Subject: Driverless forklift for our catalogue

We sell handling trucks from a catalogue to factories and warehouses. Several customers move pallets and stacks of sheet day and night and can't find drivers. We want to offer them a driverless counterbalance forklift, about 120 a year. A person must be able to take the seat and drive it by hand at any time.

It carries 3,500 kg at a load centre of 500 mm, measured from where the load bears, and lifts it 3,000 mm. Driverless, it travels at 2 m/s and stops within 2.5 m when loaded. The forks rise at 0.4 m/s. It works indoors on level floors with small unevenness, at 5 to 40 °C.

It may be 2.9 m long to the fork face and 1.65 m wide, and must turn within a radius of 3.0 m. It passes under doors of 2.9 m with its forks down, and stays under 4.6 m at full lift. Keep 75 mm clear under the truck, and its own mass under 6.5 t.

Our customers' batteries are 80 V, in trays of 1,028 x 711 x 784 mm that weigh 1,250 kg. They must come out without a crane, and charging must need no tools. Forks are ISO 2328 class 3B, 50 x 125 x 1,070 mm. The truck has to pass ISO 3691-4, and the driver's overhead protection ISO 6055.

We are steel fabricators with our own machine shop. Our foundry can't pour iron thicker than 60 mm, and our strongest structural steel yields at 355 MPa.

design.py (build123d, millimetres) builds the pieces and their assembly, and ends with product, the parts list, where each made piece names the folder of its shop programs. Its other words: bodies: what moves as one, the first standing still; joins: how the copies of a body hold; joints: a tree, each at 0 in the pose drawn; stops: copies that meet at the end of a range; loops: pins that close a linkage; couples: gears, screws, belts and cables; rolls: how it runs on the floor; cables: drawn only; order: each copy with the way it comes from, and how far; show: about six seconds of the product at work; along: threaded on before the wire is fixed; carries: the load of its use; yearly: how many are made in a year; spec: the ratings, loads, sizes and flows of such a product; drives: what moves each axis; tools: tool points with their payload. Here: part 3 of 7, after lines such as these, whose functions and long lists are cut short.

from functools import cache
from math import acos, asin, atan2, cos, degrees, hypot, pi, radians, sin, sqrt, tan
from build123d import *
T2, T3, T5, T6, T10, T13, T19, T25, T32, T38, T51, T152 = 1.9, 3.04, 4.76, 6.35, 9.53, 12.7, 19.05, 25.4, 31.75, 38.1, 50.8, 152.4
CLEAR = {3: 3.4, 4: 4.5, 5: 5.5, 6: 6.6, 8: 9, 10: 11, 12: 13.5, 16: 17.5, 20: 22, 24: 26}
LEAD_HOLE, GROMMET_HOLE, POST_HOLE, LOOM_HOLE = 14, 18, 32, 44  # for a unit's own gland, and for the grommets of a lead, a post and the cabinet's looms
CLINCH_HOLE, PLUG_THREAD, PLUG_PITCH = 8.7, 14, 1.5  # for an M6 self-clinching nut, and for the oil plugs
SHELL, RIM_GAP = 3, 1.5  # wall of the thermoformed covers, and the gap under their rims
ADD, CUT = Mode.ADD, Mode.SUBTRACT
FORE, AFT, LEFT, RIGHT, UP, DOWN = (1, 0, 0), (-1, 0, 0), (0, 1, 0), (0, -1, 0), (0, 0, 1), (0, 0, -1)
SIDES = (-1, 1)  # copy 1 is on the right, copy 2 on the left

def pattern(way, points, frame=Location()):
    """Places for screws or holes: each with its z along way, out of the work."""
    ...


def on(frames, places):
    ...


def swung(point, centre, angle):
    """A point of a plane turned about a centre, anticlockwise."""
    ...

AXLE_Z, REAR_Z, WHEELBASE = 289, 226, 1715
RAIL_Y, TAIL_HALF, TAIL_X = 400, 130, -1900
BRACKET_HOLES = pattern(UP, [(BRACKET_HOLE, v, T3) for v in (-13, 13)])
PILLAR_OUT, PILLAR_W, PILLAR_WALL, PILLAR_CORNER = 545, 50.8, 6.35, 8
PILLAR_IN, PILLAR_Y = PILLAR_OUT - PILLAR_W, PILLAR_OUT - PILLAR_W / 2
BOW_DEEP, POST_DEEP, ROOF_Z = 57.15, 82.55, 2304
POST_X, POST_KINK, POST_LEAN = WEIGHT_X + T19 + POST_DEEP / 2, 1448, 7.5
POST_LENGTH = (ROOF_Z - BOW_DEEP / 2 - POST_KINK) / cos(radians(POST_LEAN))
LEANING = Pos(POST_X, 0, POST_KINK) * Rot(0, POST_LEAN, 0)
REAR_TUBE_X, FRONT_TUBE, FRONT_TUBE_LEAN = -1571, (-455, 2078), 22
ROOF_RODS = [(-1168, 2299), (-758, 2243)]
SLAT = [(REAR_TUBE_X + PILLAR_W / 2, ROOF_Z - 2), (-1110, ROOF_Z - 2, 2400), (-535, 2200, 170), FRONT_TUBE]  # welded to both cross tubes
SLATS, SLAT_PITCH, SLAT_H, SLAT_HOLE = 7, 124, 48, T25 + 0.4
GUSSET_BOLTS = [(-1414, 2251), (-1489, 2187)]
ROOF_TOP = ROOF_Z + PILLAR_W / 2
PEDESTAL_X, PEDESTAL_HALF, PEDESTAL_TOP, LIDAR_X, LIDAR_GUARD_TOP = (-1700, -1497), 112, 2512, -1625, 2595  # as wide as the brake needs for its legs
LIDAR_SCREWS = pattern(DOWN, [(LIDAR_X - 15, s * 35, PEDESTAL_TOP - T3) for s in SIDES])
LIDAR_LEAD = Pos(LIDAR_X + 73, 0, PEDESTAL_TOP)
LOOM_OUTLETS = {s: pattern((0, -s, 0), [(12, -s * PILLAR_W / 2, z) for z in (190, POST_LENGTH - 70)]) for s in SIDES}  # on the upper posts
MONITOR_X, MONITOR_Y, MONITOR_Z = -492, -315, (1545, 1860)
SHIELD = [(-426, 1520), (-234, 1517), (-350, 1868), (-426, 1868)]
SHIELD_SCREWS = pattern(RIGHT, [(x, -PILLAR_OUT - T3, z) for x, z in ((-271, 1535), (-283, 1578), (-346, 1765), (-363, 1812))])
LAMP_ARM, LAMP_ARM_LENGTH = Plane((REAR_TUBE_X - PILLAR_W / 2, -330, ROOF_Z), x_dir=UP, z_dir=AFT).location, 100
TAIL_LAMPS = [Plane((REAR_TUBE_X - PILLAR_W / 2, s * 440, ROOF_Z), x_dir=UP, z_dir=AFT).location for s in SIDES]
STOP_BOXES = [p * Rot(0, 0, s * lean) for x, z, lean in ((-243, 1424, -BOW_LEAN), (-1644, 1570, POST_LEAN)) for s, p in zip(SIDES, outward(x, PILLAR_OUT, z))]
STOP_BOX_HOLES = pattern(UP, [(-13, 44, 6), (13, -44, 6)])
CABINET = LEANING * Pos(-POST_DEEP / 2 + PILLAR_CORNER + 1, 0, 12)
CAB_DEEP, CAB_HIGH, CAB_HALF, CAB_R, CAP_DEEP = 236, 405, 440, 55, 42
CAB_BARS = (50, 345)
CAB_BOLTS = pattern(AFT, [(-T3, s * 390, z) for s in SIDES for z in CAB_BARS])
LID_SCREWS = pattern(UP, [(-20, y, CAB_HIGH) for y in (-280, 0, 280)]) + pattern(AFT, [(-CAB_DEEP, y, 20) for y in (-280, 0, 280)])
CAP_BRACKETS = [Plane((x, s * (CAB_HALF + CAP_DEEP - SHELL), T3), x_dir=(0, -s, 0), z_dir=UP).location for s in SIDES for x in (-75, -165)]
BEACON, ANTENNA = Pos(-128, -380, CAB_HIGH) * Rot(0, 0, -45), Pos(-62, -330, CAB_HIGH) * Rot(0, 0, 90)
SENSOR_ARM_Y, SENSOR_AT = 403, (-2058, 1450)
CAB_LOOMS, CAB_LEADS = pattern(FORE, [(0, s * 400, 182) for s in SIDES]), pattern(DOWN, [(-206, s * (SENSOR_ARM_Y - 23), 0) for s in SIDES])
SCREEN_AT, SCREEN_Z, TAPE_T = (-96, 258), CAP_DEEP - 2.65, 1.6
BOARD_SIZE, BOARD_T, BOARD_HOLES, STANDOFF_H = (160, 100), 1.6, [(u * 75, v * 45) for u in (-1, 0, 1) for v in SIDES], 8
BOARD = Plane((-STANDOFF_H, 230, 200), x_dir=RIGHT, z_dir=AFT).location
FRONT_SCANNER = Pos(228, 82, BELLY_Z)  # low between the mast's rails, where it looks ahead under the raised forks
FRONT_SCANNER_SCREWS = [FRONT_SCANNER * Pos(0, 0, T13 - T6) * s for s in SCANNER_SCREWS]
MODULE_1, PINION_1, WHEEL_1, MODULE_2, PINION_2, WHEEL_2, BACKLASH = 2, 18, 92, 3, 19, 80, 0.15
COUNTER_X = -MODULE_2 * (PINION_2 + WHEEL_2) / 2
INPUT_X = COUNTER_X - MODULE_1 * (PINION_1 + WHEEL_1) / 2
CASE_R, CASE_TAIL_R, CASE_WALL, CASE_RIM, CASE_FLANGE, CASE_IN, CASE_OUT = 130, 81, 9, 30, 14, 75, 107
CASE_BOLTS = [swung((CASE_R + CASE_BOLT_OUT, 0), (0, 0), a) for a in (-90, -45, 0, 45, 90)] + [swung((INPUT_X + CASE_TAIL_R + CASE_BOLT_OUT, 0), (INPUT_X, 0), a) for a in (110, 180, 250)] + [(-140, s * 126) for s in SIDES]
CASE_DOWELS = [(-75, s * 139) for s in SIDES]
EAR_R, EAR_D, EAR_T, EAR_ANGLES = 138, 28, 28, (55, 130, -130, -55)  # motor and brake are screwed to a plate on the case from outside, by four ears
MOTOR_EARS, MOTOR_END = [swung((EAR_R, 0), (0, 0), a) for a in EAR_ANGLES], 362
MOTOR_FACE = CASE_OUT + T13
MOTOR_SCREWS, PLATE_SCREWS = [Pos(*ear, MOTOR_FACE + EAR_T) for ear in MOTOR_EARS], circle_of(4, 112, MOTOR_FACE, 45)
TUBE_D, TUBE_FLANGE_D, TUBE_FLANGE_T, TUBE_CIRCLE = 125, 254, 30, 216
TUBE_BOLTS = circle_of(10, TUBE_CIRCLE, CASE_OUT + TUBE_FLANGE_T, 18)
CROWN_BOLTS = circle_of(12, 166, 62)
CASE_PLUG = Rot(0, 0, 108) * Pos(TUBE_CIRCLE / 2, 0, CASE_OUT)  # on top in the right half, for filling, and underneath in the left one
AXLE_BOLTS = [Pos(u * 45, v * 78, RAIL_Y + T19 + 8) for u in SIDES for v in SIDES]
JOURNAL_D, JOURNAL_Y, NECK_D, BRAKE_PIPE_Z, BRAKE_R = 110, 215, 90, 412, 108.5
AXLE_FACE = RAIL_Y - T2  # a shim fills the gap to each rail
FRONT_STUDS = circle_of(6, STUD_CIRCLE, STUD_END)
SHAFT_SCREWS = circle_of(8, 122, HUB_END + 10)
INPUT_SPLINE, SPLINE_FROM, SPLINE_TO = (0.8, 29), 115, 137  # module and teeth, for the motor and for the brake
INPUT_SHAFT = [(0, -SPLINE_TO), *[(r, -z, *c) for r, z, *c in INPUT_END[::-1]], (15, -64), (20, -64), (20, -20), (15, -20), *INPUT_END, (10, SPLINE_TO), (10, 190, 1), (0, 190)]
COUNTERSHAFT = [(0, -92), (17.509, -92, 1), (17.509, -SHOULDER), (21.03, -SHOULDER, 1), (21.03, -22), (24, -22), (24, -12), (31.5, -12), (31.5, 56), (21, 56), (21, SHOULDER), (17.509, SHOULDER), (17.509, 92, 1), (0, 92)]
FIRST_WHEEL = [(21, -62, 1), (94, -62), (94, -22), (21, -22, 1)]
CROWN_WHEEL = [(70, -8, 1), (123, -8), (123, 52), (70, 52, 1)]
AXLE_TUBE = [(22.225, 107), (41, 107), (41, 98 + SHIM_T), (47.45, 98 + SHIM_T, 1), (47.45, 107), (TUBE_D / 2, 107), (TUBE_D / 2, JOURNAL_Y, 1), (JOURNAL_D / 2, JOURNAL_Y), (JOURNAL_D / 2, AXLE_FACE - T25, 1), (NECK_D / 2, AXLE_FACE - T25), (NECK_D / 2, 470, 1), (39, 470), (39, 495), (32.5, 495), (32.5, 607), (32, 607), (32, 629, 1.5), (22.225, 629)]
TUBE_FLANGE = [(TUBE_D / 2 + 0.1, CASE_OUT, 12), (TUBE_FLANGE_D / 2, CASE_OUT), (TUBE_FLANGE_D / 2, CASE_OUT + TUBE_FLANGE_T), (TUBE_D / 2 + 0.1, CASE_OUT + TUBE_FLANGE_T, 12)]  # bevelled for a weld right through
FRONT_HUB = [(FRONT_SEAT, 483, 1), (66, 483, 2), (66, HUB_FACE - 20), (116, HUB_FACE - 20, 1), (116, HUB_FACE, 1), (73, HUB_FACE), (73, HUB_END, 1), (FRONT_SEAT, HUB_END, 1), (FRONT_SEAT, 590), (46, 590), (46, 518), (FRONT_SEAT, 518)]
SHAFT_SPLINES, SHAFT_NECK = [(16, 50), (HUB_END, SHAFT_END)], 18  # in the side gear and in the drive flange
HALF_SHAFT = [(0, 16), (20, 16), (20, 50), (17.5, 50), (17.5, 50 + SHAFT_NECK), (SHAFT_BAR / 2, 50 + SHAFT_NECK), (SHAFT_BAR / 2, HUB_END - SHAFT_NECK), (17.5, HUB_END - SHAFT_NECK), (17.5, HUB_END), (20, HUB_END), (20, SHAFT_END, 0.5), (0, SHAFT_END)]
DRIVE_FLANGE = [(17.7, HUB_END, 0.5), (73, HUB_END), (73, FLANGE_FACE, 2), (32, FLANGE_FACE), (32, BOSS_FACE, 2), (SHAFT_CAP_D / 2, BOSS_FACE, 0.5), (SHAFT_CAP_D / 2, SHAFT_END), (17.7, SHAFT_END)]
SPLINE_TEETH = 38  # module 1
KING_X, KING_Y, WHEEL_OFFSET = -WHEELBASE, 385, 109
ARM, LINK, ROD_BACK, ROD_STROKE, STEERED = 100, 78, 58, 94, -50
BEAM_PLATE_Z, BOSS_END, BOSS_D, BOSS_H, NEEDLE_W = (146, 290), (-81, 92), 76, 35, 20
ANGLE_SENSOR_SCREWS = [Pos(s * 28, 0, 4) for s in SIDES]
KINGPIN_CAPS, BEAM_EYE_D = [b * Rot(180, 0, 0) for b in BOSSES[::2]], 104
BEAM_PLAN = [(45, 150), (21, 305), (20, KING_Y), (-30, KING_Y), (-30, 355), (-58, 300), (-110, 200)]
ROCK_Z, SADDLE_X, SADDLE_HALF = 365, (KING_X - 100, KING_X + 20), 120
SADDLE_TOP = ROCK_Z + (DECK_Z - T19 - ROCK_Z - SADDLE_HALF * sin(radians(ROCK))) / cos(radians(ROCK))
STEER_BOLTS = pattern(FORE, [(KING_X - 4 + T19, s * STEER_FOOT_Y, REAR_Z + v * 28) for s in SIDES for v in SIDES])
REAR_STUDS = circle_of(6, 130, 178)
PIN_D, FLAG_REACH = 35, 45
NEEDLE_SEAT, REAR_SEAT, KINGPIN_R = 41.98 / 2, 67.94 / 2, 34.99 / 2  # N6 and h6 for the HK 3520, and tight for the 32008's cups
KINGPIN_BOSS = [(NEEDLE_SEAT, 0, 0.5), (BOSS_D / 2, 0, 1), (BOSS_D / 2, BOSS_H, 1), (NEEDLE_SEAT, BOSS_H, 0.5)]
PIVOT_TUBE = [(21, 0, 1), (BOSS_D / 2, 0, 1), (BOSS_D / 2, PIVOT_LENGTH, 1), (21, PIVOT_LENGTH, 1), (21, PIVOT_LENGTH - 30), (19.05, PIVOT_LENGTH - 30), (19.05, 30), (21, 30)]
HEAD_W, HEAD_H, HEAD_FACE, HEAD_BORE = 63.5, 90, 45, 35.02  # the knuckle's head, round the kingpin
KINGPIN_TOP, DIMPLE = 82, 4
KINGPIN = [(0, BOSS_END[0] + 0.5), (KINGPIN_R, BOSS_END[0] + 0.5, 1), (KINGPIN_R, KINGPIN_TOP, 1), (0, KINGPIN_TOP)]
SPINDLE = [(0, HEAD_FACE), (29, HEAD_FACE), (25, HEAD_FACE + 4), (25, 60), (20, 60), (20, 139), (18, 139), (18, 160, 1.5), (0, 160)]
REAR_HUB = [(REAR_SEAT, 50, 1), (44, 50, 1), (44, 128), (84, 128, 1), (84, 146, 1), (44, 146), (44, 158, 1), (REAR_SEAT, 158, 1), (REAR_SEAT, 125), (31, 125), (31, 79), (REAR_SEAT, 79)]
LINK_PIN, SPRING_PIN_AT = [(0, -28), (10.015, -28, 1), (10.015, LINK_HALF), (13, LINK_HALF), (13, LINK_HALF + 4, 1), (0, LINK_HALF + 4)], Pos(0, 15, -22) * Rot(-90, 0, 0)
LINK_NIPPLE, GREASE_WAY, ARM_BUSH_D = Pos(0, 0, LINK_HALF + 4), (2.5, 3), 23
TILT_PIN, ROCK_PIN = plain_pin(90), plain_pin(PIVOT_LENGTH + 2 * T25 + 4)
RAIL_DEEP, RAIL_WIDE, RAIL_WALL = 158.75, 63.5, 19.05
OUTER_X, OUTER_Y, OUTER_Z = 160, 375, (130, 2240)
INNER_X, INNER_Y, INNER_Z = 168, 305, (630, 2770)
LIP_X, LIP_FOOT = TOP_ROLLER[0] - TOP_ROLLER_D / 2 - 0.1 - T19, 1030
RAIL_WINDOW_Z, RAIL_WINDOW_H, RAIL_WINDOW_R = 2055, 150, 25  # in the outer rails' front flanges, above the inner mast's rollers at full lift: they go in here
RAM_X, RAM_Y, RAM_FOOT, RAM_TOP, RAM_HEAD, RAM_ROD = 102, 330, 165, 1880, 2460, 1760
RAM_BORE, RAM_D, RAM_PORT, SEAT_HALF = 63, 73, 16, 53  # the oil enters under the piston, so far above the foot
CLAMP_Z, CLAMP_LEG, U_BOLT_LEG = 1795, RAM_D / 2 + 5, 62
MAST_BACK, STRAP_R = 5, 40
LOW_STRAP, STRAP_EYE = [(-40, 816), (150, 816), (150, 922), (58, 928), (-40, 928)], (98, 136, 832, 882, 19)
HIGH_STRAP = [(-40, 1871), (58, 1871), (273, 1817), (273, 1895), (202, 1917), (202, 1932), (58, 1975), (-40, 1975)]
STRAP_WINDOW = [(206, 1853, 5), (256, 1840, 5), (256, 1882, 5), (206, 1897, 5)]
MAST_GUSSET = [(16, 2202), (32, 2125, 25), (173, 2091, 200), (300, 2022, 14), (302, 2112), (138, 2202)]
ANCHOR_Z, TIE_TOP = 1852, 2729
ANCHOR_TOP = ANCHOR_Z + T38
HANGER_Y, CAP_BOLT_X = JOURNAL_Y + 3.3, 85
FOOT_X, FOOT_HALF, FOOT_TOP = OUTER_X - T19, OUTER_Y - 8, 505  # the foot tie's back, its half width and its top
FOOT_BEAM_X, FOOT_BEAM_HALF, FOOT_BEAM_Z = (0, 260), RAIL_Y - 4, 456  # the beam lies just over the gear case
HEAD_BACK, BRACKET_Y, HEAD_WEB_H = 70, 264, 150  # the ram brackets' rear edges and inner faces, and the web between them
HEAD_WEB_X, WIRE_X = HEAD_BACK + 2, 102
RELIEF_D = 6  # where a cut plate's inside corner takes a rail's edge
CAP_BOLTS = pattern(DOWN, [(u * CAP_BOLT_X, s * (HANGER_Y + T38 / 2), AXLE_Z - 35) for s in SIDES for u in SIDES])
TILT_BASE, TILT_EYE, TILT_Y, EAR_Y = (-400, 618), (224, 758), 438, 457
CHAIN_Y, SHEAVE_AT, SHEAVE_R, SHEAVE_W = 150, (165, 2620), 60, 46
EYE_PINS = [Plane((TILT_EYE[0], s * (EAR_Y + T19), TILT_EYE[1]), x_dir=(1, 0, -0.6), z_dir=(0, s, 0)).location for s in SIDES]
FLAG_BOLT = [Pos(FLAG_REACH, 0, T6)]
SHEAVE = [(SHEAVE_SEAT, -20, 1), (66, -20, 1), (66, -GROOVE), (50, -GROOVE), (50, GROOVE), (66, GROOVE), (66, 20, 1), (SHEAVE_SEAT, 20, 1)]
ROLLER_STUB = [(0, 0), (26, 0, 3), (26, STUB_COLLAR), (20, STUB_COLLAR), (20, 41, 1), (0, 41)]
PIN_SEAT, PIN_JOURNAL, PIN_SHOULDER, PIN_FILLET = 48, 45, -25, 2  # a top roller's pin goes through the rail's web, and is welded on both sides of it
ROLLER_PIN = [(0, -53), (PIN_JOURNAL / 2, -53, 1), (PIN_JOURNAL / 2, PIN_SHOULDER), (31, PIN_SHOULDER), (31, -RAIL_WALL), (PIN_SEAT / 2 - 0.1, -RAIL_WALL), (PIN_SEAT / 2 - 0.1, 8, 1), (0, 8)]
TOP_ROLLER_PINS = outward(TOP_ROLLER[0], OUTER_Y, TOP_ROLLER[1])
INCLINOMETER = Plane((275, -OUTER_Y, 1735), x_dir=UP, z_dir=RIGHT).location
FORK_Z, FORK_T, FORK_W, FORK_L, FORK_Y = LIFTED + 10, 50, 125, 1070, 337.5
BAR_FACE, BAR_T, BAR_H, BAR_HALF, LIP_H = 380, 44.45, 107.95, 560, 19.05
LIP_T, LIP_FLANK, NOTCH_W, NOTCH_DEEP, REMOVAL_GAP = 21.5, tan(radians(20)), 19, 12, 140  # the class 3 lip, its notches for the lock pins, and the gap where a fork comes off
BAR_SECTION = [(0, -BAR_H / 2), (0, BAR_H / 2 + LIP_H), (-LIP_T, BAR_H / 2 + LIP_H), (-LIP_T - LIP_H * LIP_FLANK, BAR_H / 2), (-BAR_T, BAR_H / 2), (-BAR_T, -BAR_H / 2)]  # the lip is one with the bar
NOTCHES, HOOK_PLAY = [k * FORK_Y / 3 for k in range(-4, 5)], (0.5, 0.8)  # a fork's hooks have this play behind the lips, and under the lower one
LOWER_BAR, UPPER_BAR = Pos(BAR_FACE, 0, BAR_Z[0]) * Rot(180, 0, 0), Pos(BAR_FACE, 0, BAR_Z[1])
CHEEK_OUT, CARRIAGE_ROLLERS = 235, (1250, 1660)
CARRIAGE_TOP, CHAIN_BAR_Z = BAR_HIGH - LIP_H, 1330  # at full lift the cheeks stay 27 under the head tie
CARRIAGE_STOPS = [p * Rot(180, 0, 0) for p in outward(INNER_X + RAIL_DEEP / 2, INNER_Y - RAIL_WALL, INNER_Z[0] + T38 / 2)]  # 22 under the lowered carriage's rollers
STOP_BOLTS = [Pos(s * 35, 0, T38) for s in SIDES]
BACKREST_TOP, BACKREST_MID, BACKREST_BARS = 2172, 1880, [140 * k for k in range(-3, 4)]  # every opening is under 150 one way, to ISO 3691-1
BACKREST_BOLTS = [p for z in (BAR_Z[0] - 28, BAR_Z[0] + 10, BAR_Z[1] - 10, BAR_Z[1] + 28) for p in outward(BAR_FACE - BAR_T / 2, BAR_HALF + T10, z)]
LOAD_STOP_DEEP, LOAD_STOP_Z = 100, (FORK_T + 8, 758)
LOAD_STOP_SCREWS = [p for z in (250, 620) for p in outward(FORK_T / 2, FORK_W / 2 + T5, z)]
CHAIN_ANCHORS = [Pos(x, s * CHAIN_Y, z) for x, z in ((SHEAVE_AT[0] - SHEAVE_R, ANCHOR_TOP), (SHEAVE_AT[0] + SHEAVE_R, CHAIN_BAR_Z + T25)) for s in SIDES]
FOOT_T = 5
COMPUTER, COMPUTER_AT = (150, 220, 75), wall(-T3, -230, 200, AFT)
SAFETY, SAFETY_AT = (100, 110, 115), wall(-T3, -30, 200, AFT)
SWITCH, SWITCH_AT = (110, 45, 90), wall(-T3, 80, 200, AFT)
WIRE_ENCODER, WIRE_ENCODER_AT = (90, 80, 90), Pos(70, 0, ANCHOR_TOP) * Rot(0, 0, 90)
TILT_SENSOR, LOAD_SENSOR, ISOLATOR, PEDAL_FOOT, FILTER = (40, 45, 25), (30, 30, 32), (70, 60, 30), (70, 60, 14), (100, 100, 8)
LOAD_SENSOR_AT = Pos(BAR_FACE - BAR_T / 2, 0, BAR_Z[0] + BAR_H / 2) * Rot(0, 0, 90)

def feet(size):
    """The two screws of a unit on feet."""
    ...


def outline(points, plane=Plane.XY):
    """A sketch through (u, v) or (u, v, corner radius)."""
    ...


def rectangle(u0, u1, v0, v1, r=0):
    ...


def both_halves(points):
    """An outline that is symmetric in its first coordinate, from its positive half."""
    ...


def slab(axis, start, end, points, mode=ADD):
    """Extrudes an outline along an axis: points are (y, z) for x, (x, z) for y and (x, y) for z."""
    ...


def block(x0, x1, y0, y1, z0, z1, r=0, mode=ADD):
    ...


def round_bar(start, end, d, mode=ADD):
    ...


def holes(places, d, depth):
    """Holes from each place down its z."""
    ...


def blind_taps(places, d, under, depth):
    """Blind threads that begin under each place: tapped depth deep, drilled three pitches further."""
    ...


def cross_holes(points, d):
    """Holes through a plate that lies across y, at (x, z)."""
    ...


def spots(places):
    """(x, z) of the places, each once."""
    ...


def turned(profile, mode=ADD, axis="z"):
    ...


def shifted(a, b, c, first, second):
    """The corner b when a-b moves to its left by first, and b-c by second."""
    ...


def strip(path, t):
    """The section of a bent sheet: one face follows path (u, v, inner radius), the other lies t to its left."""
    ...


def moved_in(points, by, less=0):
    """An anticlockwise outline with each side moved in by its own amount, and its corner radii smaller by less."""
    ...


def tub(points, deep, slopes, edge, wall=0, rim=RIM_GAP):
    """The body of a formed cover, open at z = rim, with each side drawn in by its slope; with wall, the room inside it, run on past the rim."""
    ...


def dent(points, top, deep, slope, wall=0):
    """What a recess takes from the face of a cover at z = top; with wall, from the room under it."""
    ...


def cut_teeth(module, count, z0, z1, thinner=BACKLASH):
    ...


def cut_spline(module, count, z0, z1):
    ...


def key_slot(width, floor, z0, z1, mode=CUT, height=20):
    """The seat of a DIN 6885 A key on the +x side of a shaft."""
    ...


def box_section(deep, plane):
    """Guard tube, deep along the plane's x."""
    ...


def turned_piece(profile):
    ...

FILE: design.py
def upper_post(side):
    """In the leaning frame."""
    box = Pos(0, -side * PILLAR_Y, 0) * LEANING.inverse() * STOP_BOXES[2 + (side + 1) // 2]
    with BuildPart() as p:
        extrude(box_section(POST_DEEP, Plane.XY.offset(-10)), amount=POST_LENGTH + 20)
        split(bisect_by=Plane(Rot(0, -POST_LEAN / 2, 0)), keep=Keep.TOP)
        split(bisect_by=Plane(Pos(0, 0, POST_LENGTH) * Rot(0, -POST_LEAN, 0)), keep=Keep.BOTTOM)
        holes(on([box], STOP_BOX_HOLES), 5, 16)
        holes([box], LEAD_HOLE, PILLAR_W)
        holes(LOOM_OUTLETS[side], POST_HOLE, 10)
    return p.part


def make_right_upper_post():
    return upper_post(-1)


def make_left_upper_post():
    return upper_post(1)


def cross_tube(half=PILLAR_IN):
    extrude(box_section(PILLAR_W, Plane.XZ.offset(-half)), amount=2 * half, dir=RIGHT)


def make_rear_cross_tube():
    at = Pos(-REAR_TUBE_X, 0, -ROOF_Z)
    with BuildPart() as p:
        cross_tube()
        holes(on([at], TAIL_LAMPS), 6, 10)
    return p.part


def make_lamp_arm():
    """Holds the rear blue lamp out behind the guard."""
    with BuildPart() as p:
        Cylinder(T19 / 2, LAMP_ARM_LENGTH, align=(Align.CENTER, Align.CENTER, Align.MIN))
        blind_taps([Pos(0, 0, LAMP_ARM_LENGTH)], 6, 0, 16)
    return p.part


def make_front_cross_tube():
    with BuildPart() as p:
        cross_tube()
    return p.part


def make_roof_slat():
    edge = [(*shifted(SLAT[k - 1], q, SLAT[k + 1], -SLAT_H / 2, -SLAT_H / 2), q[2] - SLAT_H / 2) for k, q in enumerate(SLAT[1:3], 1)]
    way = (Vector(*SLAT[3]) - Vector(*SLAT[2][:2])).normalized()
    with BuildPart() as p:
        slab("y", -T10 / 2, T10 / 2, strip([(SLAT[0][0], SLAT[0][1] - SLAT_H / 2), *edge, (SLAT[3][0] + way.Y * SLAT_H / 2, SLAT[3][1] - way.X * SLAT_H / 2)], SLAT_H))
        slab("y", -T10, T10, [swung((FRONT_TUBE[0] + u, FRONT_TUBE[1] + v), FRONT_TUBE, FRONT_TUBE_LEAN) for u, v, _ in rectangle(-50, 50, -50, PILLAR_W / 2)], CUT)
        cross_holes(ROOF_RODS, SLAT_HOLE)
    return p.part


def make_roof_rod():
    with BuildPart() as p:
        Cylinder(T25 / 2, 2 * PILLAR_IN)
        blind_taps([Pos(0, 0, PILLAR_IN), Pos(0, 0, -PILLAR_IN) * Rot(180, 0, 0)], 12, 0, 24)
    return p.part


def make_roof_gusset():
    top = ROOF_Z - BOW_DEEP / 2
    front = lambda z: POST_X + POST_DEEP / 2 / cos(radians(POST_LEAN)) + (z - POST_KINK) * tan(radians(POST_LEAN))
    with BuildPart() as p:
        slab("y", 0, T13, [(front(2162), 2162), (-1466, 2162, 14), (-1456, 2226, 40), (-1392, 2230, 14), (-1392, top), (front(top), top)])
        cross_holes(GUSSET_BOLTS, 12)
    return p.part


def make_cabinet_bar():
    """In the cabinet's frame."""
    with BuildPart() as p:
        block(0, T10, -PILLAR_IN, PILLAR_IN, -25.4, 25.4)
        holes([Pos(0, 0, -CAB_BARS[0]) * b for b in CAB_BOLTS[::2]], 8, 20)
    return p.part


def make_monitor_shield():
    with BuildPart() as p:
        slab("y", -PILLAR_OUT - T3, -PILLAR_OUT, [(*q, 4) for q in SHIELD])
        cross_holes(spots(SHIELD_SCREWS), CLEAR[6])
    return p.part


def monitor_arm(x):
    with BuildPart() as p:
        slab("z", 0, T6, [(x - 18, -PILLAR_IN), (x + 18, -PILLAR_IN), (x + 18, -440, 20), (MONITOR_X + 35, MONITOR_Y + 40, 15), (MONITOR_X - 50, MONITOR_Y + 40, 15), (MONITOR_X - 50, -425, 15), (x - 18, -470)])
        holes([Pos(MONITOR_X, MONITOR_Y, T6)], CLEAR[8], T6)
    return p.part


def make_upper_monitor_arm():
    return monitor_arm(-380)


def make_lower_monitor_arm():
    return monitor_arm(-270)


def make_lidar_base():
    with BuildPart() as p:
        block(PEDESTAL_X[0] - 16, PEDESTAL_X[1] + 12, -PEDESTAL_HALF - 12, PEDESTAL_HALF + 12, ROOF_TOP, ROOF_TOP + T6, 10)
        block(-1680, -1606, -65, 65, ROOF_TOP, ROOF_TOP + T6, 15, CUT)
    return p.part


def make_lidar_pedestal():
    low, h = ROOF_TOP + T6, PEDESTAL_HALF
    with BuildPart() as p:
        slab("x", *PEDESTAL_X, strip([(h, low), (h, PEDESTAL_TOP, 3), (-h, PEDESTAL_TOP, 3), (-h, low)], T3))
        with BuildSketch(Plane.XZ):
            with Locations((sum(PEDESTAL_X) / 2 - 8, 2456)), GridLocations(32, 0, 5, 1):
                SlotOverall(44, 9, rotation=68)
        extrude(amount=h, both=True, mode=CUT)
        holes(LIDAR_SCREWS, CLEAR[6], T3)
        holes([LIDAR_LEAD], GROMMET_HOLE, T3)
    return p.part


def make_pedestal_end():
    with BuildPart() as p:
        slab("x", 0, T3, both_halves([(PEDESTAL_HALF, ROOF_TOP + T6), (PEDESTAL_HALF, PEDESTAL_TOP, 6)]))
    return p.part


def make_lidar_guard():
    x = PEDESTAL_X[1] - 4
    with BuildPart() as p:
        slab("y", -25, 25, strip([(x, PEDESTAL_TOP), (x, LIDAR_GUARD_TOP, 7), (x - 40, LIDAR_GUARD_TOP)], T5))
        block(LIDAR_X - 55, x - 30, -60, 60, LIDAR_GUARD_TOP - T5, LIDAR_GUARD_TOP, 12)
    return p.part


# ---------------------------------------------------------------- control cabinet, in its own frame
def make_cabinet_tray():
    rear, top = T3 - CAB_DEEP, CAB_HIGH - T3
    with BuildPart() as p:
        slab("y", -CAB_HALF, CAB_HALF, strip([(rear, 34), (rear, 0, 3), (0, 0, 3), (0, top, 3), (-34, top)], T3))
        holes(CAB_BOLTS, CLEAR[8], T3)
        holes(LID_SCREWS, CLINCH_HOLE, 8)
        holes(on(CAP_BRACKETS, BRACKET_HOLES), CLINCH_HOLE, 8)
        for size, at in ((COMPUTER, COMPUTER_AT), (SAFETY, SAFETY_AT), (SWITCH, SWITCH_AT)):
            holes(on([at], feet(size)), CLINCH_HOLE, 10)
        holes([BOARD * Pos(*h) for h in BOARD_HOLES], 4.2, STANDOFF_H)
        holes(CAB_LOOMS, LOOM_HOLE, T3)
        holes(CAB_LEADS, GROMMET_HOLE, T3)
    return p.part


def make_cabinet_lid():
    with BuildPart() as p:
        slab("y", -CAB_HALF, CAB_HALF, strip([(0, CAB_HIGH), (-CAB_DEEP, CAB_HIGH, CAB_R - T3), (-CAB_DEEP, 0)], T3))
        holes(LID_SCREWS, CLEAR[6], T3)
        holes(on([BEACON], feet((100,))) + on([ANTENNA], feet((22,))), CLINCH_HOLE, 10)
        holes([BEACON, ANTENNA], LEAD_HOLE, T3)
    return p.part


def cabinet_cap_body(wall):
    plan = [(-CAB_DEEP - 2, -7, 22), (-0.5, -7, 22), (-0.5, CAB_HIGH + 2, 22), (-CAB_DEEP - 2, CAB_HIGH + 2, CAB_R)]
    with BuildPart() as p:
        add(tub(plan, CAP_DEEP, [2.5, 2.5, 20, 20], 9, wall))
        add(dent(rectangle(-190, -18, 70, 362, 22), CAP_DEEP, 4, 6, wall), mode=CUT)  # the screen's panel
    return p.part


@cache
def make_right_cabinet_cap():
    with BuildPart() as p:
        add(cabinet_cap_body(0))
        add(cabinet_cap_body(SHELL), mode=CUT)
        holes([Pos(*SCREEN_AT, CAP_DEEP)], 20, 10)
    return p.part


def make_left_cabinet_cap():
    with BuildPart() as p:
        add(cabinet_cap_body(0).mirror(Plane.XY))
        add(cabinet_cap_body(SHELL).mirror(Plane.XY), mode=CUT)
    return p.part


def make_sensor_arm():
    under = [(CABINET * Pos(x, 0, 0)).position for x in (-60, -222)]
    x, z = SENSOR_AT
    with BuildPart() as p:
        slab("y", 0, T13, [*((u.X, u.Z) for u in under), (-1974, 1440, 12), (x - 10, z + 20, 8), (x - 22, z - 8, 8), (-1970, 1398, 12), (-1905, 1452, 20), (-1840, 1440, 20)])
        cross_holes([SENSOR_AT], 8)
    return p.part


def make_output_board():
    with BuildPart() as p:
        block(-BOARD_SIZE[0] / 2, BOARD_SIZE[0] / 2, -BOARD_SIZE[1] / 2, BOARD_SIZE[1] / 2, 0, BOARD_T)
        holes([Pos(*h, BOARD_T) for h in BOARD_HOLES], 3.2, BOARD_T)
    return p.part


# ---------------------------------------------------------------- drive axle
def case_outline(grown, z):
    """Round both gears' ends of the case, joined by tangents."""
    lean = acos((CASE_R - CASE_TAIL_R) / -INPUT_X)
    big, small = CASE_R + grown, CASE_TAIL_R + grown
    a = [Vector(-big * cos(lean), s * big * sin(lean), z) for s in SIDES]
    b = [Vector(INPUT_X - small * cos(lean), s * small * sin(lean), z) for s in SIDES]
    return Face(Wire([Edge.make_three_point_arc(a[0], (big, 0, z), a[1]), Edge.make_line(a[1], b[1]), Edge.make_three_point_arc(b[1], (INPUT_X - small, 0, z), b[0]), Edge.make_line(b[0], a[0])]))


def case_form(stock=0):
    """The casting's outside, with stock on its two machined faces."""
    draft = tan(radians(1.5))
    with BuildPart() as p:
        loft([case_outline(CASE_RIM + (CASE_FLANGE - z) * draft, z) for z in (-stock, CASE_FLANGE)], ruled=True)
        loft([case_outline(CASE_WALL - (z - CASE_FLANGE) * draft, z) for z in (CASE_FLANGE, CASE_OUT + stock)], ruled=True)
    return p.part


def case_room(start=0):
    with BuildPart() as p:
        loft([case_outline(-z * tan(radians(1.5)), z) for z in (start, CASE_IN)], ruled=True)
        fillet(p.faces().sort_by(Axis.Z)[-1].edges(), 4)
    return p.part


CASE_BORES = [(0, 94.96, CASE_OUT), (COUNTER_X, 71.985, CASE_IN + 17), (COUNTER_X, 60, CASE_IN + 19), (INPUT_X, 51.985, CASE_IN + 15), (INPUT_X, 41.97, CASE_OUT)]  # x, diameter, end: tight seats of 32012, NJ 207 and NJ 205, and of the seal and the motor's pilot


def make_gear_case_half():
    with BuildPart() as p:
        add(case_form())
        add(case_room(), mode=CUT)
        for x, d, end in CASE_BORES:
            round_bar((x, 0, CASE_IN - 1), (x, 0, end), d, CUT)
        holes([Pos(*b, CASE_FLANGE) for b in CASE_BOLTS], CLEAR[10], CASE_FLANGE)
        holes([Pos(*b, CASE_FLANGE) for b in CASE_DOWELS], 8, CASE_FLANGE)
        blind_taps(on([Pos(INPUT_X, 0, 0)], PLATE_SCREWS), 10, T13, 20)
        holes(TUBE_BOLTS, 16, TUBE_FLANGE_T + CASE_OUT - CASE_IN)
        holes([CASE_PLUG], PLUG_THREAD, CASE_OUT - CASE_IN)
    return p.part


def make_motor_plate():
    """Carries the traction motor on the right, and the holding brake on the left."""
    with BuildPart() as p:
        slab("z", CASE_OUT, MOTOR_FACE, [(x, y, EAR_D / 2) for x, y, _ in moved_in(MOTOR_EARS, -EAR_D / 2)])
        holes([Pos(0, 0, MOTOR_FACE)], 44, T13)
        holes(PLATE_SCREWS, CLEAR[10], T13)
        holes(MOTOR_SCREWS, 10, EAR_T + T13)
    return p.part


COUNTER_KEY = (12, 16, -60, -24)  # width, floor, from, to
WHEEL_KEYWAY = 24.3


def make_input_shaft():
    with BuildPart() as p:
        turned(INPUT_SHAFT)
        cut_teeth(MODULE_1, PINION_1, -64, -20)
        cut_teeth(*INPUT_SPLINE, -SPLINE_TO, -SPLINE_FROM, 0.1)
        cut_teeth(*INPUT_SPLINE, SPLINE_FROM, SPLINE_TO, 0.1)
    return p.part


def make_countershaft():
    with BuildPart() as p:
        turned(COUNTERSHAFT)
        cut_teeth(MODULE_2, PINION_2, -12, 56)
        key_slot(*COUNTER_KEY)
    return p.part

def make_first_gear_wheel():
    with BuildPart() as p:
        turned(FIRST_WHEEL)
        cut_teeth(MODULE_1, WHEEL_1, -62, -22)
        block(0, WHEEL_KEYWAY, -COUNTER_KEY[0] / 2, COUNTER_KEY[0] / 2, -62, -22, mode=CUT)
    return p.part


def make_crown_wheel():
    with BuildPart() as p:
        turned(CROWN_WHEEL)
        cut_teeth(MODULE_2, WHEEL_2, -8, 52)
        blind_taps(CROWN_BOLTS, 10, 10, 24)
    return p.part


def make_axle_tube():
    return turned_piece(AXLE_TUBE)  # its end is threaded M64 x 2


def make_tube_flange():
    with BuildPart() as p:
        turned(TUBE_FLANGE)
        holes(TUBE_BOLTS, CLEAR[16], TUBE_FLANGE_T)
        holes([Pos(0, 0, TUBE_FLANGE_T) * CASE_PLUG], 22, TUBE_FLANGE_T)  # way to the oil plug
    return p.part


AXLE_PAD = rectangle(-78, 78, -108, 108, 30)


def make_axle_flange():
    with BuildPart() as p:
        slab("z", AXLE_FACE - T25, AXLE_FACE, AXLE_PAD)
        holes([Pos(0, 0, AXLE_FACE)], NECK_D + 0.2, T25)
        holes(AXLE_BOLTS, 20, 60)
    return p.part


def make_axle_shim():
    """Slides in from the front; it is cut in sheets from 1 to 3 thick, and picked to fill the gap."""
    slot = NECK_D / 2 + 6
    with BuildPart() as p:
        slab("z", AXLE_FACE, RAIL_Y, AXLE_PAD)
        block(-200, slot, -slot, slot, AXLE_FACE, RAIL_Y, slot, CUT)
        holes(AXLE_BOLTS, CLEAR[20], 60)
    return p.part


def make_scanner_bracket():
    """Held by two of the gear case's bolts."""
    x, y, z = FRONT_SCANNER.position
    with BuildPart() as p:
        slab("x", x - 58, x - 6, strip([(CASE_FLANGE, z + 20), (CASE_FLANGE, z - T6, 10), (y + 45, z - T6)], T6))
        slab("y", CASE_FLANGE, CASE_FLANGE + T6, [(x - 58, z + 20), (x - 6, z + 20), (x - 58, AXLE_Z + 18, 10), (120, AXLE_Z + 18), (78, 200), (96, 162, 8)])
        cross_holes([(0, AXLE_Z)], 2 * (CASE_R + CASE_WALL + 1.5))
        cross_holes([(u, AXLE_Z - v) for u, v in CASE_BOLTS[2:4]], CLEAR[10])
        holes(FRONT_SCANNER_SCREWS, CLEAR[6], T6)
    return p.part


def make_front_hub():
    with BuildPart() as p:
        turned(FRONT_HUB)
        holes(FRONT_STUDS, 20, 60)
        blind_taps(SHAFT_SCREWS, 10, 10, 24)
    return p.part


def make_half_shaft():
    with BuildPart() as p:
        turned(HALF_SHAFT)
        for ends in SHAFT_SPLINES:
            cut_teeth(1, SPLINE_TEETH, *ends, 0.1)
    return p.part


def make_drive_flange():
    with BuildPart() as p:
        turned(DRIVE_FLANGE)
        cut_spline(1, SPLINE_TEETH, *SHAFT_SPLINES[1])
        holes(SHAFT_SCREWS, CLEAR[10], 10)
        holes(on([Pos(0, 0, 10)], SHAFT_SCREWS), 17.5, 10)
    return p.part


# ---------------------------------------------------------------- steer axle
def make_beam_plate():
    with BuildPart() as p:
        slab("z", 0, T25, BEAM_PLAN + [(x, -y) for x, y in BEAM_PLAN[::-1]])
        for s in SIDES:
            round_bar((0, s * KING_Y, 0), (0, s * KING_Y, T25), BEAM_EYE_D)
        holes([Pos(0, s * KING_Y, T25) for s in SIDES], BOSS_D + 0.2, T25)
    return p.part


def make_beam_web():
    with BuildPart() as p:
        block(KING_X - 4, KING_X - 4 + T19, -300, 300, BEAM_PLATE_Z[0] + T25, BEAM_PLATE_Z[1])
        holes(STEER_BOLTS, CLEAR[16], T19)
    return p.part


def make_kingpin_boss():
    with BuildPart() as p:
        turned(KINGPIN_BOSS)
        blind_taps(on([Rot(180, 0, 0)], ANGLE_SENSOR_SCREWS), 5, 4, 10)
    return p.part


def make_kingpin_cap():
    """Closes a lower boss, under the kingpin."""
    with BuildPart() as p:
        round_bar((0, 0, 0), (0, 0, T5), BOSS_D - 2)
        holes(on([Pos(0, 0, 1)], ANGLE_SENSOR_SCREWS), CLEAR[5], 6)
    return p.part


def make_saddle():
    """Its top corners stop the axle's rocking against the tail plate."""
    with BuildPart() as p:
        slab("x", 0, T19, both_halves([(SADDLE_HALF + 25, BEAM_PLATE_Z[1] + T25), (SADDLE_HALF, SADDLE_TOP)]))
        holes(pattern(FORE, [(T19, 0, ROCK_Z)]), BOSS_D + 0.2, T19)
    return p.part


def make_pivot_tube():
    return turned_piece(PIVOT_TUBE)


def knuckle_head(height):
    half = HEAD_W / 2
    return Solid.extrude(outline([(-half, -half, half), (half, -half, half), (half, HEAD_FACE), (-half, HEAD_FACE)], Plane.XZ.offset(height / 2)), (0, height, 0))


def make_knuckle():
    """Head and spindle in one piece: the kingpin lies along y, the spindle along z, and its end is threaded M36 x 1.5."""
    with BuildPart() as p:
        add(knuckle_head(HEAD_H))
        turned(SPINDLE)
        cross_holes([(0, 0)], HEAD_BORE)
        holes(pattern(FORE, [(HEAD_W / 2, 0, 0)]), 10, 20)
    return p.part


def make_steering_arm():
    with BuildPart() as p:
        slab("y", -T19 / 2, T19 / 2, [(-10, -27), (-10, HEAD_FACE - 3), (-HEAD_W / 2, HEAD_FACE - 3), (-ARM - 19, 18, 17), (-ARM - 19, -18, 17)])
        add(knuckle_head(HEAD_H), mode=CUT)
        cross_holes([(-ARM, 0)], ARM_BUSH_D)
    return p.part


def make_kingpin():
    """The knuckle's set screw stands in its dimple."""
    with BuildPart() as p:
        turned(KINGPIN)
        holes(pattern(FORE, [(KINGPIN_R, 0, 0)]), 10.2, DIMPLE)
    return p.part


def make_steering_link():
    with BuildPart() as p:
        block(-18, LINK + 18, -18, 18, 0, T10, 18)
        holes([Pos(x, 0, T10) for x in (0, LINK)], 20, T10)
    return p.part


def make_link_pin():
    with BuildPart() as p:
        turned(LINK_PIN)
        holes([SPRING_PIN_AT], 4, 30)
        blind_taps([LINK_NIPPLE], 6, 0, 8)
        holes([LINK_NIPPLE], GREASE_WAY[0], LINK_NIPPLE.position.Z)
        round_bar((0, -15, 0), (0, 15, 0), GREASE_WAY[1], CUT)
    return p.part


def make_rear_hub():
    with BuildPart() as p:
        turned(REAR_HUB)
        holes(REAR_STUDS, 16, 50)
    return p.part


def make_rock_pin():
    return turned_piece(ROCK_PIN)


def make_pivot_pin():
    """The thread in its end takes a slide hammer, or the cable pulley's screw."""
    with BuildPart() as p:
        turned(TILT_PIN)
        blind_taps([Pos(0, 0, TILT_PIN[0][1]) * Rot(180, 0, 0)], 8, 0, 16)
    return p.part


def make_pin_flag():
    with BuildPart() as p:
        slab("z", 0, T6, [(-28, -31, 24), (FLAG_REACH + 15, -13, 10), (FLAG_REACH + 15, 13, 10), (-28, 31, 24)])
        holes([Pos(0, 0, T6)], PIN_D + 0.2, T6)
        holes(FLAG_BOLT, CLEAR[10], T6)
    return p.part


# ---------------------------------------------------------------- mast
def channel(length):
    """Rolled mast channel with its back on y = 0, open toward +y."""
    half = RAIL_DEEP / 2
    slab("z", 0, length, both_halves([(half, 0), (half, RAIL_WIDE), (half - RAIL_WALL, RAIL_WIDE), (half - RAIL_WALL, RAIL_WALL)]))


def rail_places(x, y, z):
    return [Pos(x + RAIL_DEEP / 2, s * y, z) * Rot(0, 0, 90 + 90 * s) for s in SIDES]


OUTER_RAILS, INNER_RAILS = rail_places(OUTER_X, OUTER_Y, OUTER_Z[0]), rail_places(INNER_X, INNER_Y, INNER_Z[0])


def outer_rail(k):
    front, window = -SIDES[k] * RAIL_DEEP / 2, RAIL_WINDOW_Z - OUTER_Z[0]
    with BuildPart() as p:
        channel(OUTER_Z[1] - OUTER_Z[0])
        slab("x", *sorted((0, front)), rectangle(RAIL_WALL, 2 * RAIL_WIDE, window - RAIL_WINDOW_H / 2, window + RAIL_WINDOW_H / 2, RAIL_WINDOW_R), CUT)
        holes([OUTER_RAILS[k].inverse() * TOP_ROLLER_PINS[k]], PIN_SEAT, RAIL_WALL)
        if k == 0:
            holes(on([OUTER_RAILS[0].inverse() * INCLINOMETER], feet(TILT_SENSOR)), 6, FOOT_T + RAIL_WALL)
    return p.part


def make_right_outer_rail():
    return outer_rail(0)


def make_left_outer_rail():
    return outer_rail(1)


def make_inner_rail():
    with BuildPart() as p:
        channel(INNER_Z[1] - INNER_Z[0])
        holes(on([INNER_RAILS[0].inverse() * CARRIAGE_STOPS[0]], STOP_BOLTS), 12, T38 + RAIL_WALL)
    return p.part


def make_carriage_stop():
    """Closes an inner rail's foot once the carriage is in."""
    with BuildPart() as p:
        block(-58, 58, -T38 / 2, T38 / 2, 0, T38)
        holes(STOP_BOLTS, CLEAR[12], T38)
    return p.part


def make_rail_lip():
    with BuildPart() as p:
        block(LIP_X, LIP_X + T19, 0, T38, LIP_FOOT, INNER_Z[1])
    return p.part


def make_rail_rib():
    with BuildPart() as p:
        block(OUTER_X + 14, OUTER_X + RAIL_DEEP - 18, 0, T6, 1102, 1102 + T13)
    return p.part


def make_foot_tie():
    """Arches over the gear case."""
    with BuildPart() as p:
        slab("x", FOOT_X, OUTER_X, both_halves([(135, AXLE_Z + 100, 30), (135, OUTER_Z[0]), (RAM_Y + SEAT_HALF + 6, OUTER_Z[0]), (RAM_Y + SEAT_HALF + 6, 285), (FOOT_HALF, 310), (FOOT_HALF, FOOT_TOP)]))
    return p.part


def make_foot_beam():
    """Lies flat behind the foot tie, and takes the hangers' thrust round the lift cylinders to the rails' webs."""
    (back, tip), room = FOOT_BEAM_X, RAM_D / 2 + 1.5
    well = [(OUTER_X, RAM_Y + room), (RAM_X - room, RAM_Y + room, room), (RAM_X - room, RAM_Y - room, room), (FOOT_X, RAM_Y - room)]
    half = [(back, FOOT_BEAM_HALF, 30), (tip - 60, FOOT_BEAM_HALF), (tip, OUTER_Y + 10), (tip, OUTER_Y), (OUTER_X, OUTER_Y), *well]
    with BuildPart() as p:
        slab("z", FOOT_BEAM_Z, FOOT_BEAM_Z + T38, half + [(q[0], -q[1], *q[2:]) for q in half[::-1]])
        holes([Pos(OUTER_X, s * OUTER_Y, FOOT_BEAM_Z + T38) for s in SIDES], RELIEF_D, T38)
    return p.part


SHELL_D = JOURNAL_D + 10
HANGER_TOOLING, CAP_TOOLING = [(-35, AXLE_Z + 90), (105, AXLE_Z + 100)], [(s * 30, AXLE_Z - 69) for s in SIDES]  # holes that hold them on the mill
MAST_HANGER = [(-105, AXLE_Z), (FOOT_X, AXLE_Z), (FOOT_X, FOOT_BEAM_Z), (FOOT_BEAM_X[0] + 10, FOOT_BEAM_Z), (-45, AXLE_Z + 120, 40), (-105, AXLE_Z + 58, 10)]
MAST_CAP = both_halves([(105, AXLE_Z), (105, AXLE_Z - 35), (70, AXLE_Z - 35), (44, AXLE_Z - 88, 25)])


def make_mast_hanger(seat=SHELL_D):
    with BuildPart() as p:
        slab("y", 0, T38, MAST_HANGER)
        cross_holes([(0, AXLE_Z)], seat)
        cross_holes(HANGER_TOOLING, CLEAR[6])
        blind_taps([Pos(0, -HANGER_Y, 0) * b for b in CAP_BOLTS[2:]], 16, 35, 30)
    return p.part


def make_mast_cap(seat=SHELL_D):
    with BuildPart() as p:
        slab("y", 0, T38, MAST_CAP)
        cross_holes([(0, AXLE_Z)], seat)
        cross_holes(CAP_TOOLING, CLEAR[6])
        holes([Pos(0, -HANGER_Y, 0) * b for b in CAP_BOLTS[2:]], CLEAR[16], 35)
    return p.part


def make_ram_seat():
    """Its rear corners are cut back to pass the axle's flange when the mast is hung."""
    half = [(RAM_X - 42, 25), (RAM_X - 22, 40), (RAM_X - 22, SEAT_HALF), (FOOT_X, SEAT_HALF)]
    with BuildPart() as p:
        slab("z", RAM_FOOT - T25, RAM_FOOT, [(x, s * y) for s in SIDES for x, y in half[::-s]])
        holes([Pos(RAM_X, 0, RAM_FOOT)], 20.5, T25)
    return p.part


def make_ram_gusset():
    """One on each side of a cylinder's foot hangs its seat from the foot tie."""
    with BuildPart() as p:
        slab("y", 0, T13, [(RAM_X - 22, RAM_FOOT), (FOOT_X, RAM_FOOT), (FOOT_X, RAM_FOOT + 105), (FOOT_X - 10, RAM_FOOT + 105), (RAM_X - 22, RAM_FOOT + 8)])
    return p.part


def make_barrel_clamp():
    """Hangs under the anchor plate; a U-bolt in its slots draws a lift cylinder's barrel against it."""
    face, half = RAM_X - RAM_D / 2, CLAMP_LEG + 15
    with BuildPart() as p:
        slab("x", face - T10, face, both_halves([(half, CLAMP_Z - 18), (half, CLAMP_Z + 22), (38, ANCHOR_Z)]))
        for s in SIDES:
            slab("x", face - T10, face, rectangle(s * CLAMP_LEG - 5.5, s * CLAMP_LEG + 5.5, CLAMP_Z - 40, CLAMP_Z + 5.5, 5.5), CUT)
    return p.part


def mast_strap(side_view):
    """A tie bent round the back of the outer mast."""
    y = OUTER_Y + T13
    with BuildPart() as p:
        slab("z", 700, 2100, strip([(300, y), (MAST_BACK, y, STRAP_R), (MAST_BACK, -y, STRAP_R), (300, -y)], T13))
        slab("y", -y - 1, y + 1, side_view, Mode.INTERSECT)
    return p.part


def make_low_strap():
    with BuildPart() as p:
        add(mast_strap(LOW_STRAP))
        slab("y", -RAIL_Y, RAIL_Y, rectangle(*STRAP_EYE), CUT)
    return p.part


def make_high_strap():
    with BuildPart() as p:
        add(mast_strap(HIGH_STRAP))
        slab("y", -RAIL_Y, RAIL_Y, STRAP_WINDOW, CUT)  # welded round its edge to the rail
    return p.part


def make_anchor_plate():
    """Takes the chains' fixed ends and the lift cylinders' clamps."""
    half = [(MAST_BACK + T13, OUTER_Y - STRAP_R), (MAST_BACK + T13 + STRAP_R, OUTER_Y), (OUTER_X, OUTER_Y), (OUTER_X, OUTER_Y - RAIL_WIDE + 4), (142, OUTER_Y - RAIL_WIDE + 4), (142, 250)]
    room = RAM_D / 2 + 1
    with BuildPart() as p:
        slab("z", ANCHOR_Z, ANCHOR_TOP, half[:-1] + [(x, -y) for x, y in half[-2::-1]])
        for s in SIDES:
            slab("z", ANCHOR_Z, ANCHOR_TOP, rectangle(RAM_X - room, 200, s * RAM_Y - room, s * RAM_Y + room, room), CUT)
        holes(CHAIN_ANCHORS[:2], CLEAR[20], T38)
        holes([WIRE_ENCODER_AT], LEAD_HOLE, T38)
        blind_taps(on([WIRE_ENCODER_AT], feet(WIRE_ENCODER)), 6, FOOT_T, 12)
    return p.part


def make_top_band():
    half = [(265, OUTER_Y), (265, OUTER_Y + 22), (30, OUTER_Y + 22), (MAST_BACK, 365)]
    inside = [(46, 345), (60, OUTER_Y)]
    with BuildPart() as p:
        slab("z", OUTER_Z[1] - T38, OUTER_Z[1], half + [(x, -y) for x, y in (inside + half)[::-1]] + inside)
    return p.part


def make_mast_gusset():
    with BuildPart() as p:
        slab("y", 0, T10, [(x, min(z, OUTER_Z[1] - T38), *r) for x, z, *r in MAST_GUSSET])
        with BuildSketch(Plane.XZ):
            with Locations((94, 2163)):
                SlotOverall(86, 40, rotation=-10)
        extrude(amount=T10, both=True, mode=CUT)
    return p.part


def make_mast_post():
    with BuildPart() as p:
        block(MAST_BACK, MAST_BACK + T13, -50.8, 50.8, HIGH_STRAP[-1][1], OUTER_Z[1] - T38)
    return p.part


def make_inner_ear():
    with BuildPart() as p:
        slab("y", 0, T38, [(150, 735, 20), (225, 695, 30), (294, 715, 15), (280, 850, 40), (225, 920, 50), (150, 922)])
        cross_holes([TILT_EYE], PIN_D)
    return p.part


def make_outer_ear():
    with BuildPart() as p:
        slab("y", 0, T19, [(180, 712, 25), (292, 712, 15), (276, 836), (184, 836, 10)])
        cross_holes([TILT_EYE], PIN_D)
        cross_holes(spots(on(EYE_PINS, FLAG_BOLT)), 10)
    return p.part


def make_ear_bridge():
    with BuildPart() as p:
        block(195, 271.2, 0, EAR_Y - OUTER_Y - T38, 803, 803 + T25)
    return p.part


def make_head_tie():
    half = [(HEAD_BACK - 6, 368, 10), (155, 368), (155, INNER_Y), (INNER_X, INNER_Y), (INNER_X, INNER_Y - RAIL_WIDE), (222, INNER_Y - RAIL_WIDE)]
    with BuildPart() as p:
        slab("z", TIE_TOP, TIE_TOP + T38, half + [(q[0], -q[1], *q[2:]) for q in half[::-1]])
        holes([Pos(INNER_X, s * (INNER_Y - RAIL_WIDE), TIE_TOP + T38) for s in SIDES], RELIEF_D, T38)
    return p.part


def make_ram_bracket():
    """Carries a lift rod's pad up to the head tie, and is welded all along the inner rail's rear flange."""
    with BuildPart() as p:
        slab("y", 0, T32, rectangle(HEAD_BACK, INNER_X, RAM_HEAD + T38, TIE_TOP))
        cross_holes([(135, 2663)], CLEAR[10])
    return p.part


def make_head_web():
    """Stands on edge under the head tie, behind the chains, and carries the sheaves' load to the brackets."""
    with BuildPart() as p:
        block(HEAD_WEB_X, HEAD_WEB_X + T19, -BRACKET_Y, BRACKET_Y, TIE_TOP - HEAD_WEB_H, TIE_TOP)
    return p.part


def make_ram_pad():
    """Drawn for the left side; the right one is the same plate turned over."""
    inner, step = BRACKET_Y - 10 - RAM_Y, BRACKET_Y + T32 - RAM_Y
    with BuildPart() as p:
        slab("z", -T38 / 2, T38 / 2, [(HEAD_BACK - 6, inner), (INNER_X, inner), (INNER_X, step), (140, 0, 40), (135, 33, 25), (HEAD_BACK - 2, 33, 25)])
        holes([Pos(RAM_X, 0, T38 / 2)], CLEAR[16], T38)
    return p.part


def make_inner_tie():
    with BuildPart() as p:
        block(INNER_X - T19, INNER_X, -INNER_Y + 10, INNER_Y - 10, 1030, 1157)
    return p.part


def make_sheave_cheek():
    x, z = SHEAVE_AT
    with BuildPart() as p:
        slab("y", 0, T13, [(HEAD_WEB_X + T19, TIE_TOP), (HEAD_WEB_X + T19, z - 30), (x - 38, z - 40), (x + 38, z - 40, 30), (x + 50, TIE_TOP)])
        cross_holes([SHEAVE_AT], PIN_D)
        cross_holes([(x, z + FLAG_REACH)], 10)
    return p.part


def make_chain_sheave():
    return turned_piece(SHEAVE)


def make_roller_stub():
    return turned_piece(ROLLER_STUB)


def make_roller_pin():
    with BuildPart() as p:
        turned(ROLLER_PIN)
        fillet(p.edges().filter_by(GeomType.CIRCLE).filter_by(lambda e: abs(e.radius - PIN_JOURNAL / 2) + abs(e.arc_center.Z - PIN_SHOULDER) < 0.01), PIN_FILLET)
        holes([Pos(0, 0, ROLLER_PIN[-1][1])], CLEAR[16], 70)  # a drift pushes the roller off through it
    return p.part


# ---------------------------------------------------------------- carriage
def make_carriage_cheek():
    back = BAR_FACE - BAR_T
    with BuildPart() as p:
        slab("y", 0, T25, [(195, 1195, 20), (back, 1195, 10), (back, CARRIAGE_TOP), (195, CARRIAGE_TOP)])
    return p.part


def make_carriage_bar():
    """The upper one, with notches for the forks' lock pins."""
    top = BAR_H / 2 + LIP_H
    with BuildPart() as p:
        slab("y", -BAR_HALF, BAR_HALF, BAR_SECTION)
        for y in NOTCHES:
            block(-BAR_T, 0, y - NOTCH_W / 2, y + NOTCH_W / 2, top - NOTCH_DEEP, top, mode=CUT)
        blind_taps(on([UPPER_BAR.inverse()], BACKREST_BOLTS[4:]), 16, T10, 30)
    return p.part


def make_lower_bar():
    """Drawn with its lip up; a fork comes off at the gap."""
    with BuildPart() as p:
        slab("y", -BAR_HALF, BAR_HALF, BAR_SECTION)
        block(-BAR_T, 0, -REMOVAL_GAP / 2, REMOVAL_GAP / 2, BAR_H / 2, BAR_H / 2 + LIP_H, mode=CUT)
        blind_taps(on([LOWER_BAR.inverse()], BACKREST_BOLTS[:4]), 16, T10, 30)
        blind_taps(on([LOWER_BAR.inverse() * LOAD_SENSOR_AT], feet(LOAD_SENSOR)), 6, FOOT_T, 12)
    return p.part


def make_chain_bar():
    x = SHEAVE_AT[0] + SHEAVE_R
    with BuildPart() as p:
        block(x - 25, x + 76.6, T25 - CHEEK_OUT, CHEEK_OUT - T25, CHAIN_BAR_Z, CHAIN_BAR_Z + T25)
        holes(CHAIN_ANCHORS[2:], CLEAR[20], T25)
    return p.part


def make_backrest_post():
    with BuildPart() as p:
        slab("y", 0, T10, [(332, 1222, 15), (390, 1222, 15), (410, BACKREST_TOP, 10), (354, BACKREST_TOP, 10)])
        cross_holes(spots(BACKREST_BOLTS), CLEAR[16])
    return p.part


def make_backrest_rail():
    with BuildPart() as p:
        block(361.9, 400, -BAR_HALF, BAR_HALF, -T13, 0)
    return p.part


def make_backrest_bar():
    with BuildPart() as p:
        block(368, 393.4, -T10 / 2, T10 / 2, BACKREST_MID, BACKREST_TOP - 6 - T13)
    return p.part


def make_load_stop():
    """Holds the load off the shank; in the fork's frame."""
    y, front = FORK_W / 2 + T5, FORK_T + LOAD_STOP_DEEP
    with BuildPart() as p:
        slab("z", *LOAD_STOP_Z, strip([(8, -y), (front, -y, 6), (front, y, 6), (8, y)], T5))
        slab("y", -y - 1, y + 1, [(0, 0), (FORK_T + 24, 0), (FORK_T + 24, LOAD_STOP_Z[0]), (FORK_T, 90), (FORK_T, 205), (0, 205)], CUT)
        cross_holes(spots(LOAD_STOP_SCREWS), CLEAR[8])
    return p.part


# ---------------------------------------------------------------- bought: standard parts
HEX = {6: (10, 4, 5.2), 8: (13, 5.3, 6.8), 10: (16, 6.4, 8.4), 12: (18, 7.5, 10.8), 16: (24, 10, 14.8), 20: (30, 12.5, 18), 24: (36, 15, 21.5)}  # across flats, head, nut
BUTTON = {3: (5.7, 1.65, 2), 6: (10.5, 3.3, 4), 8: (14, 4.4, 5)}  # head, its height, key
WASHER = {6: (6.4, 12, 1.6), 10: (10.5, 20, 2), 24: (25, 44, 4)}  # bore, outside, thickness
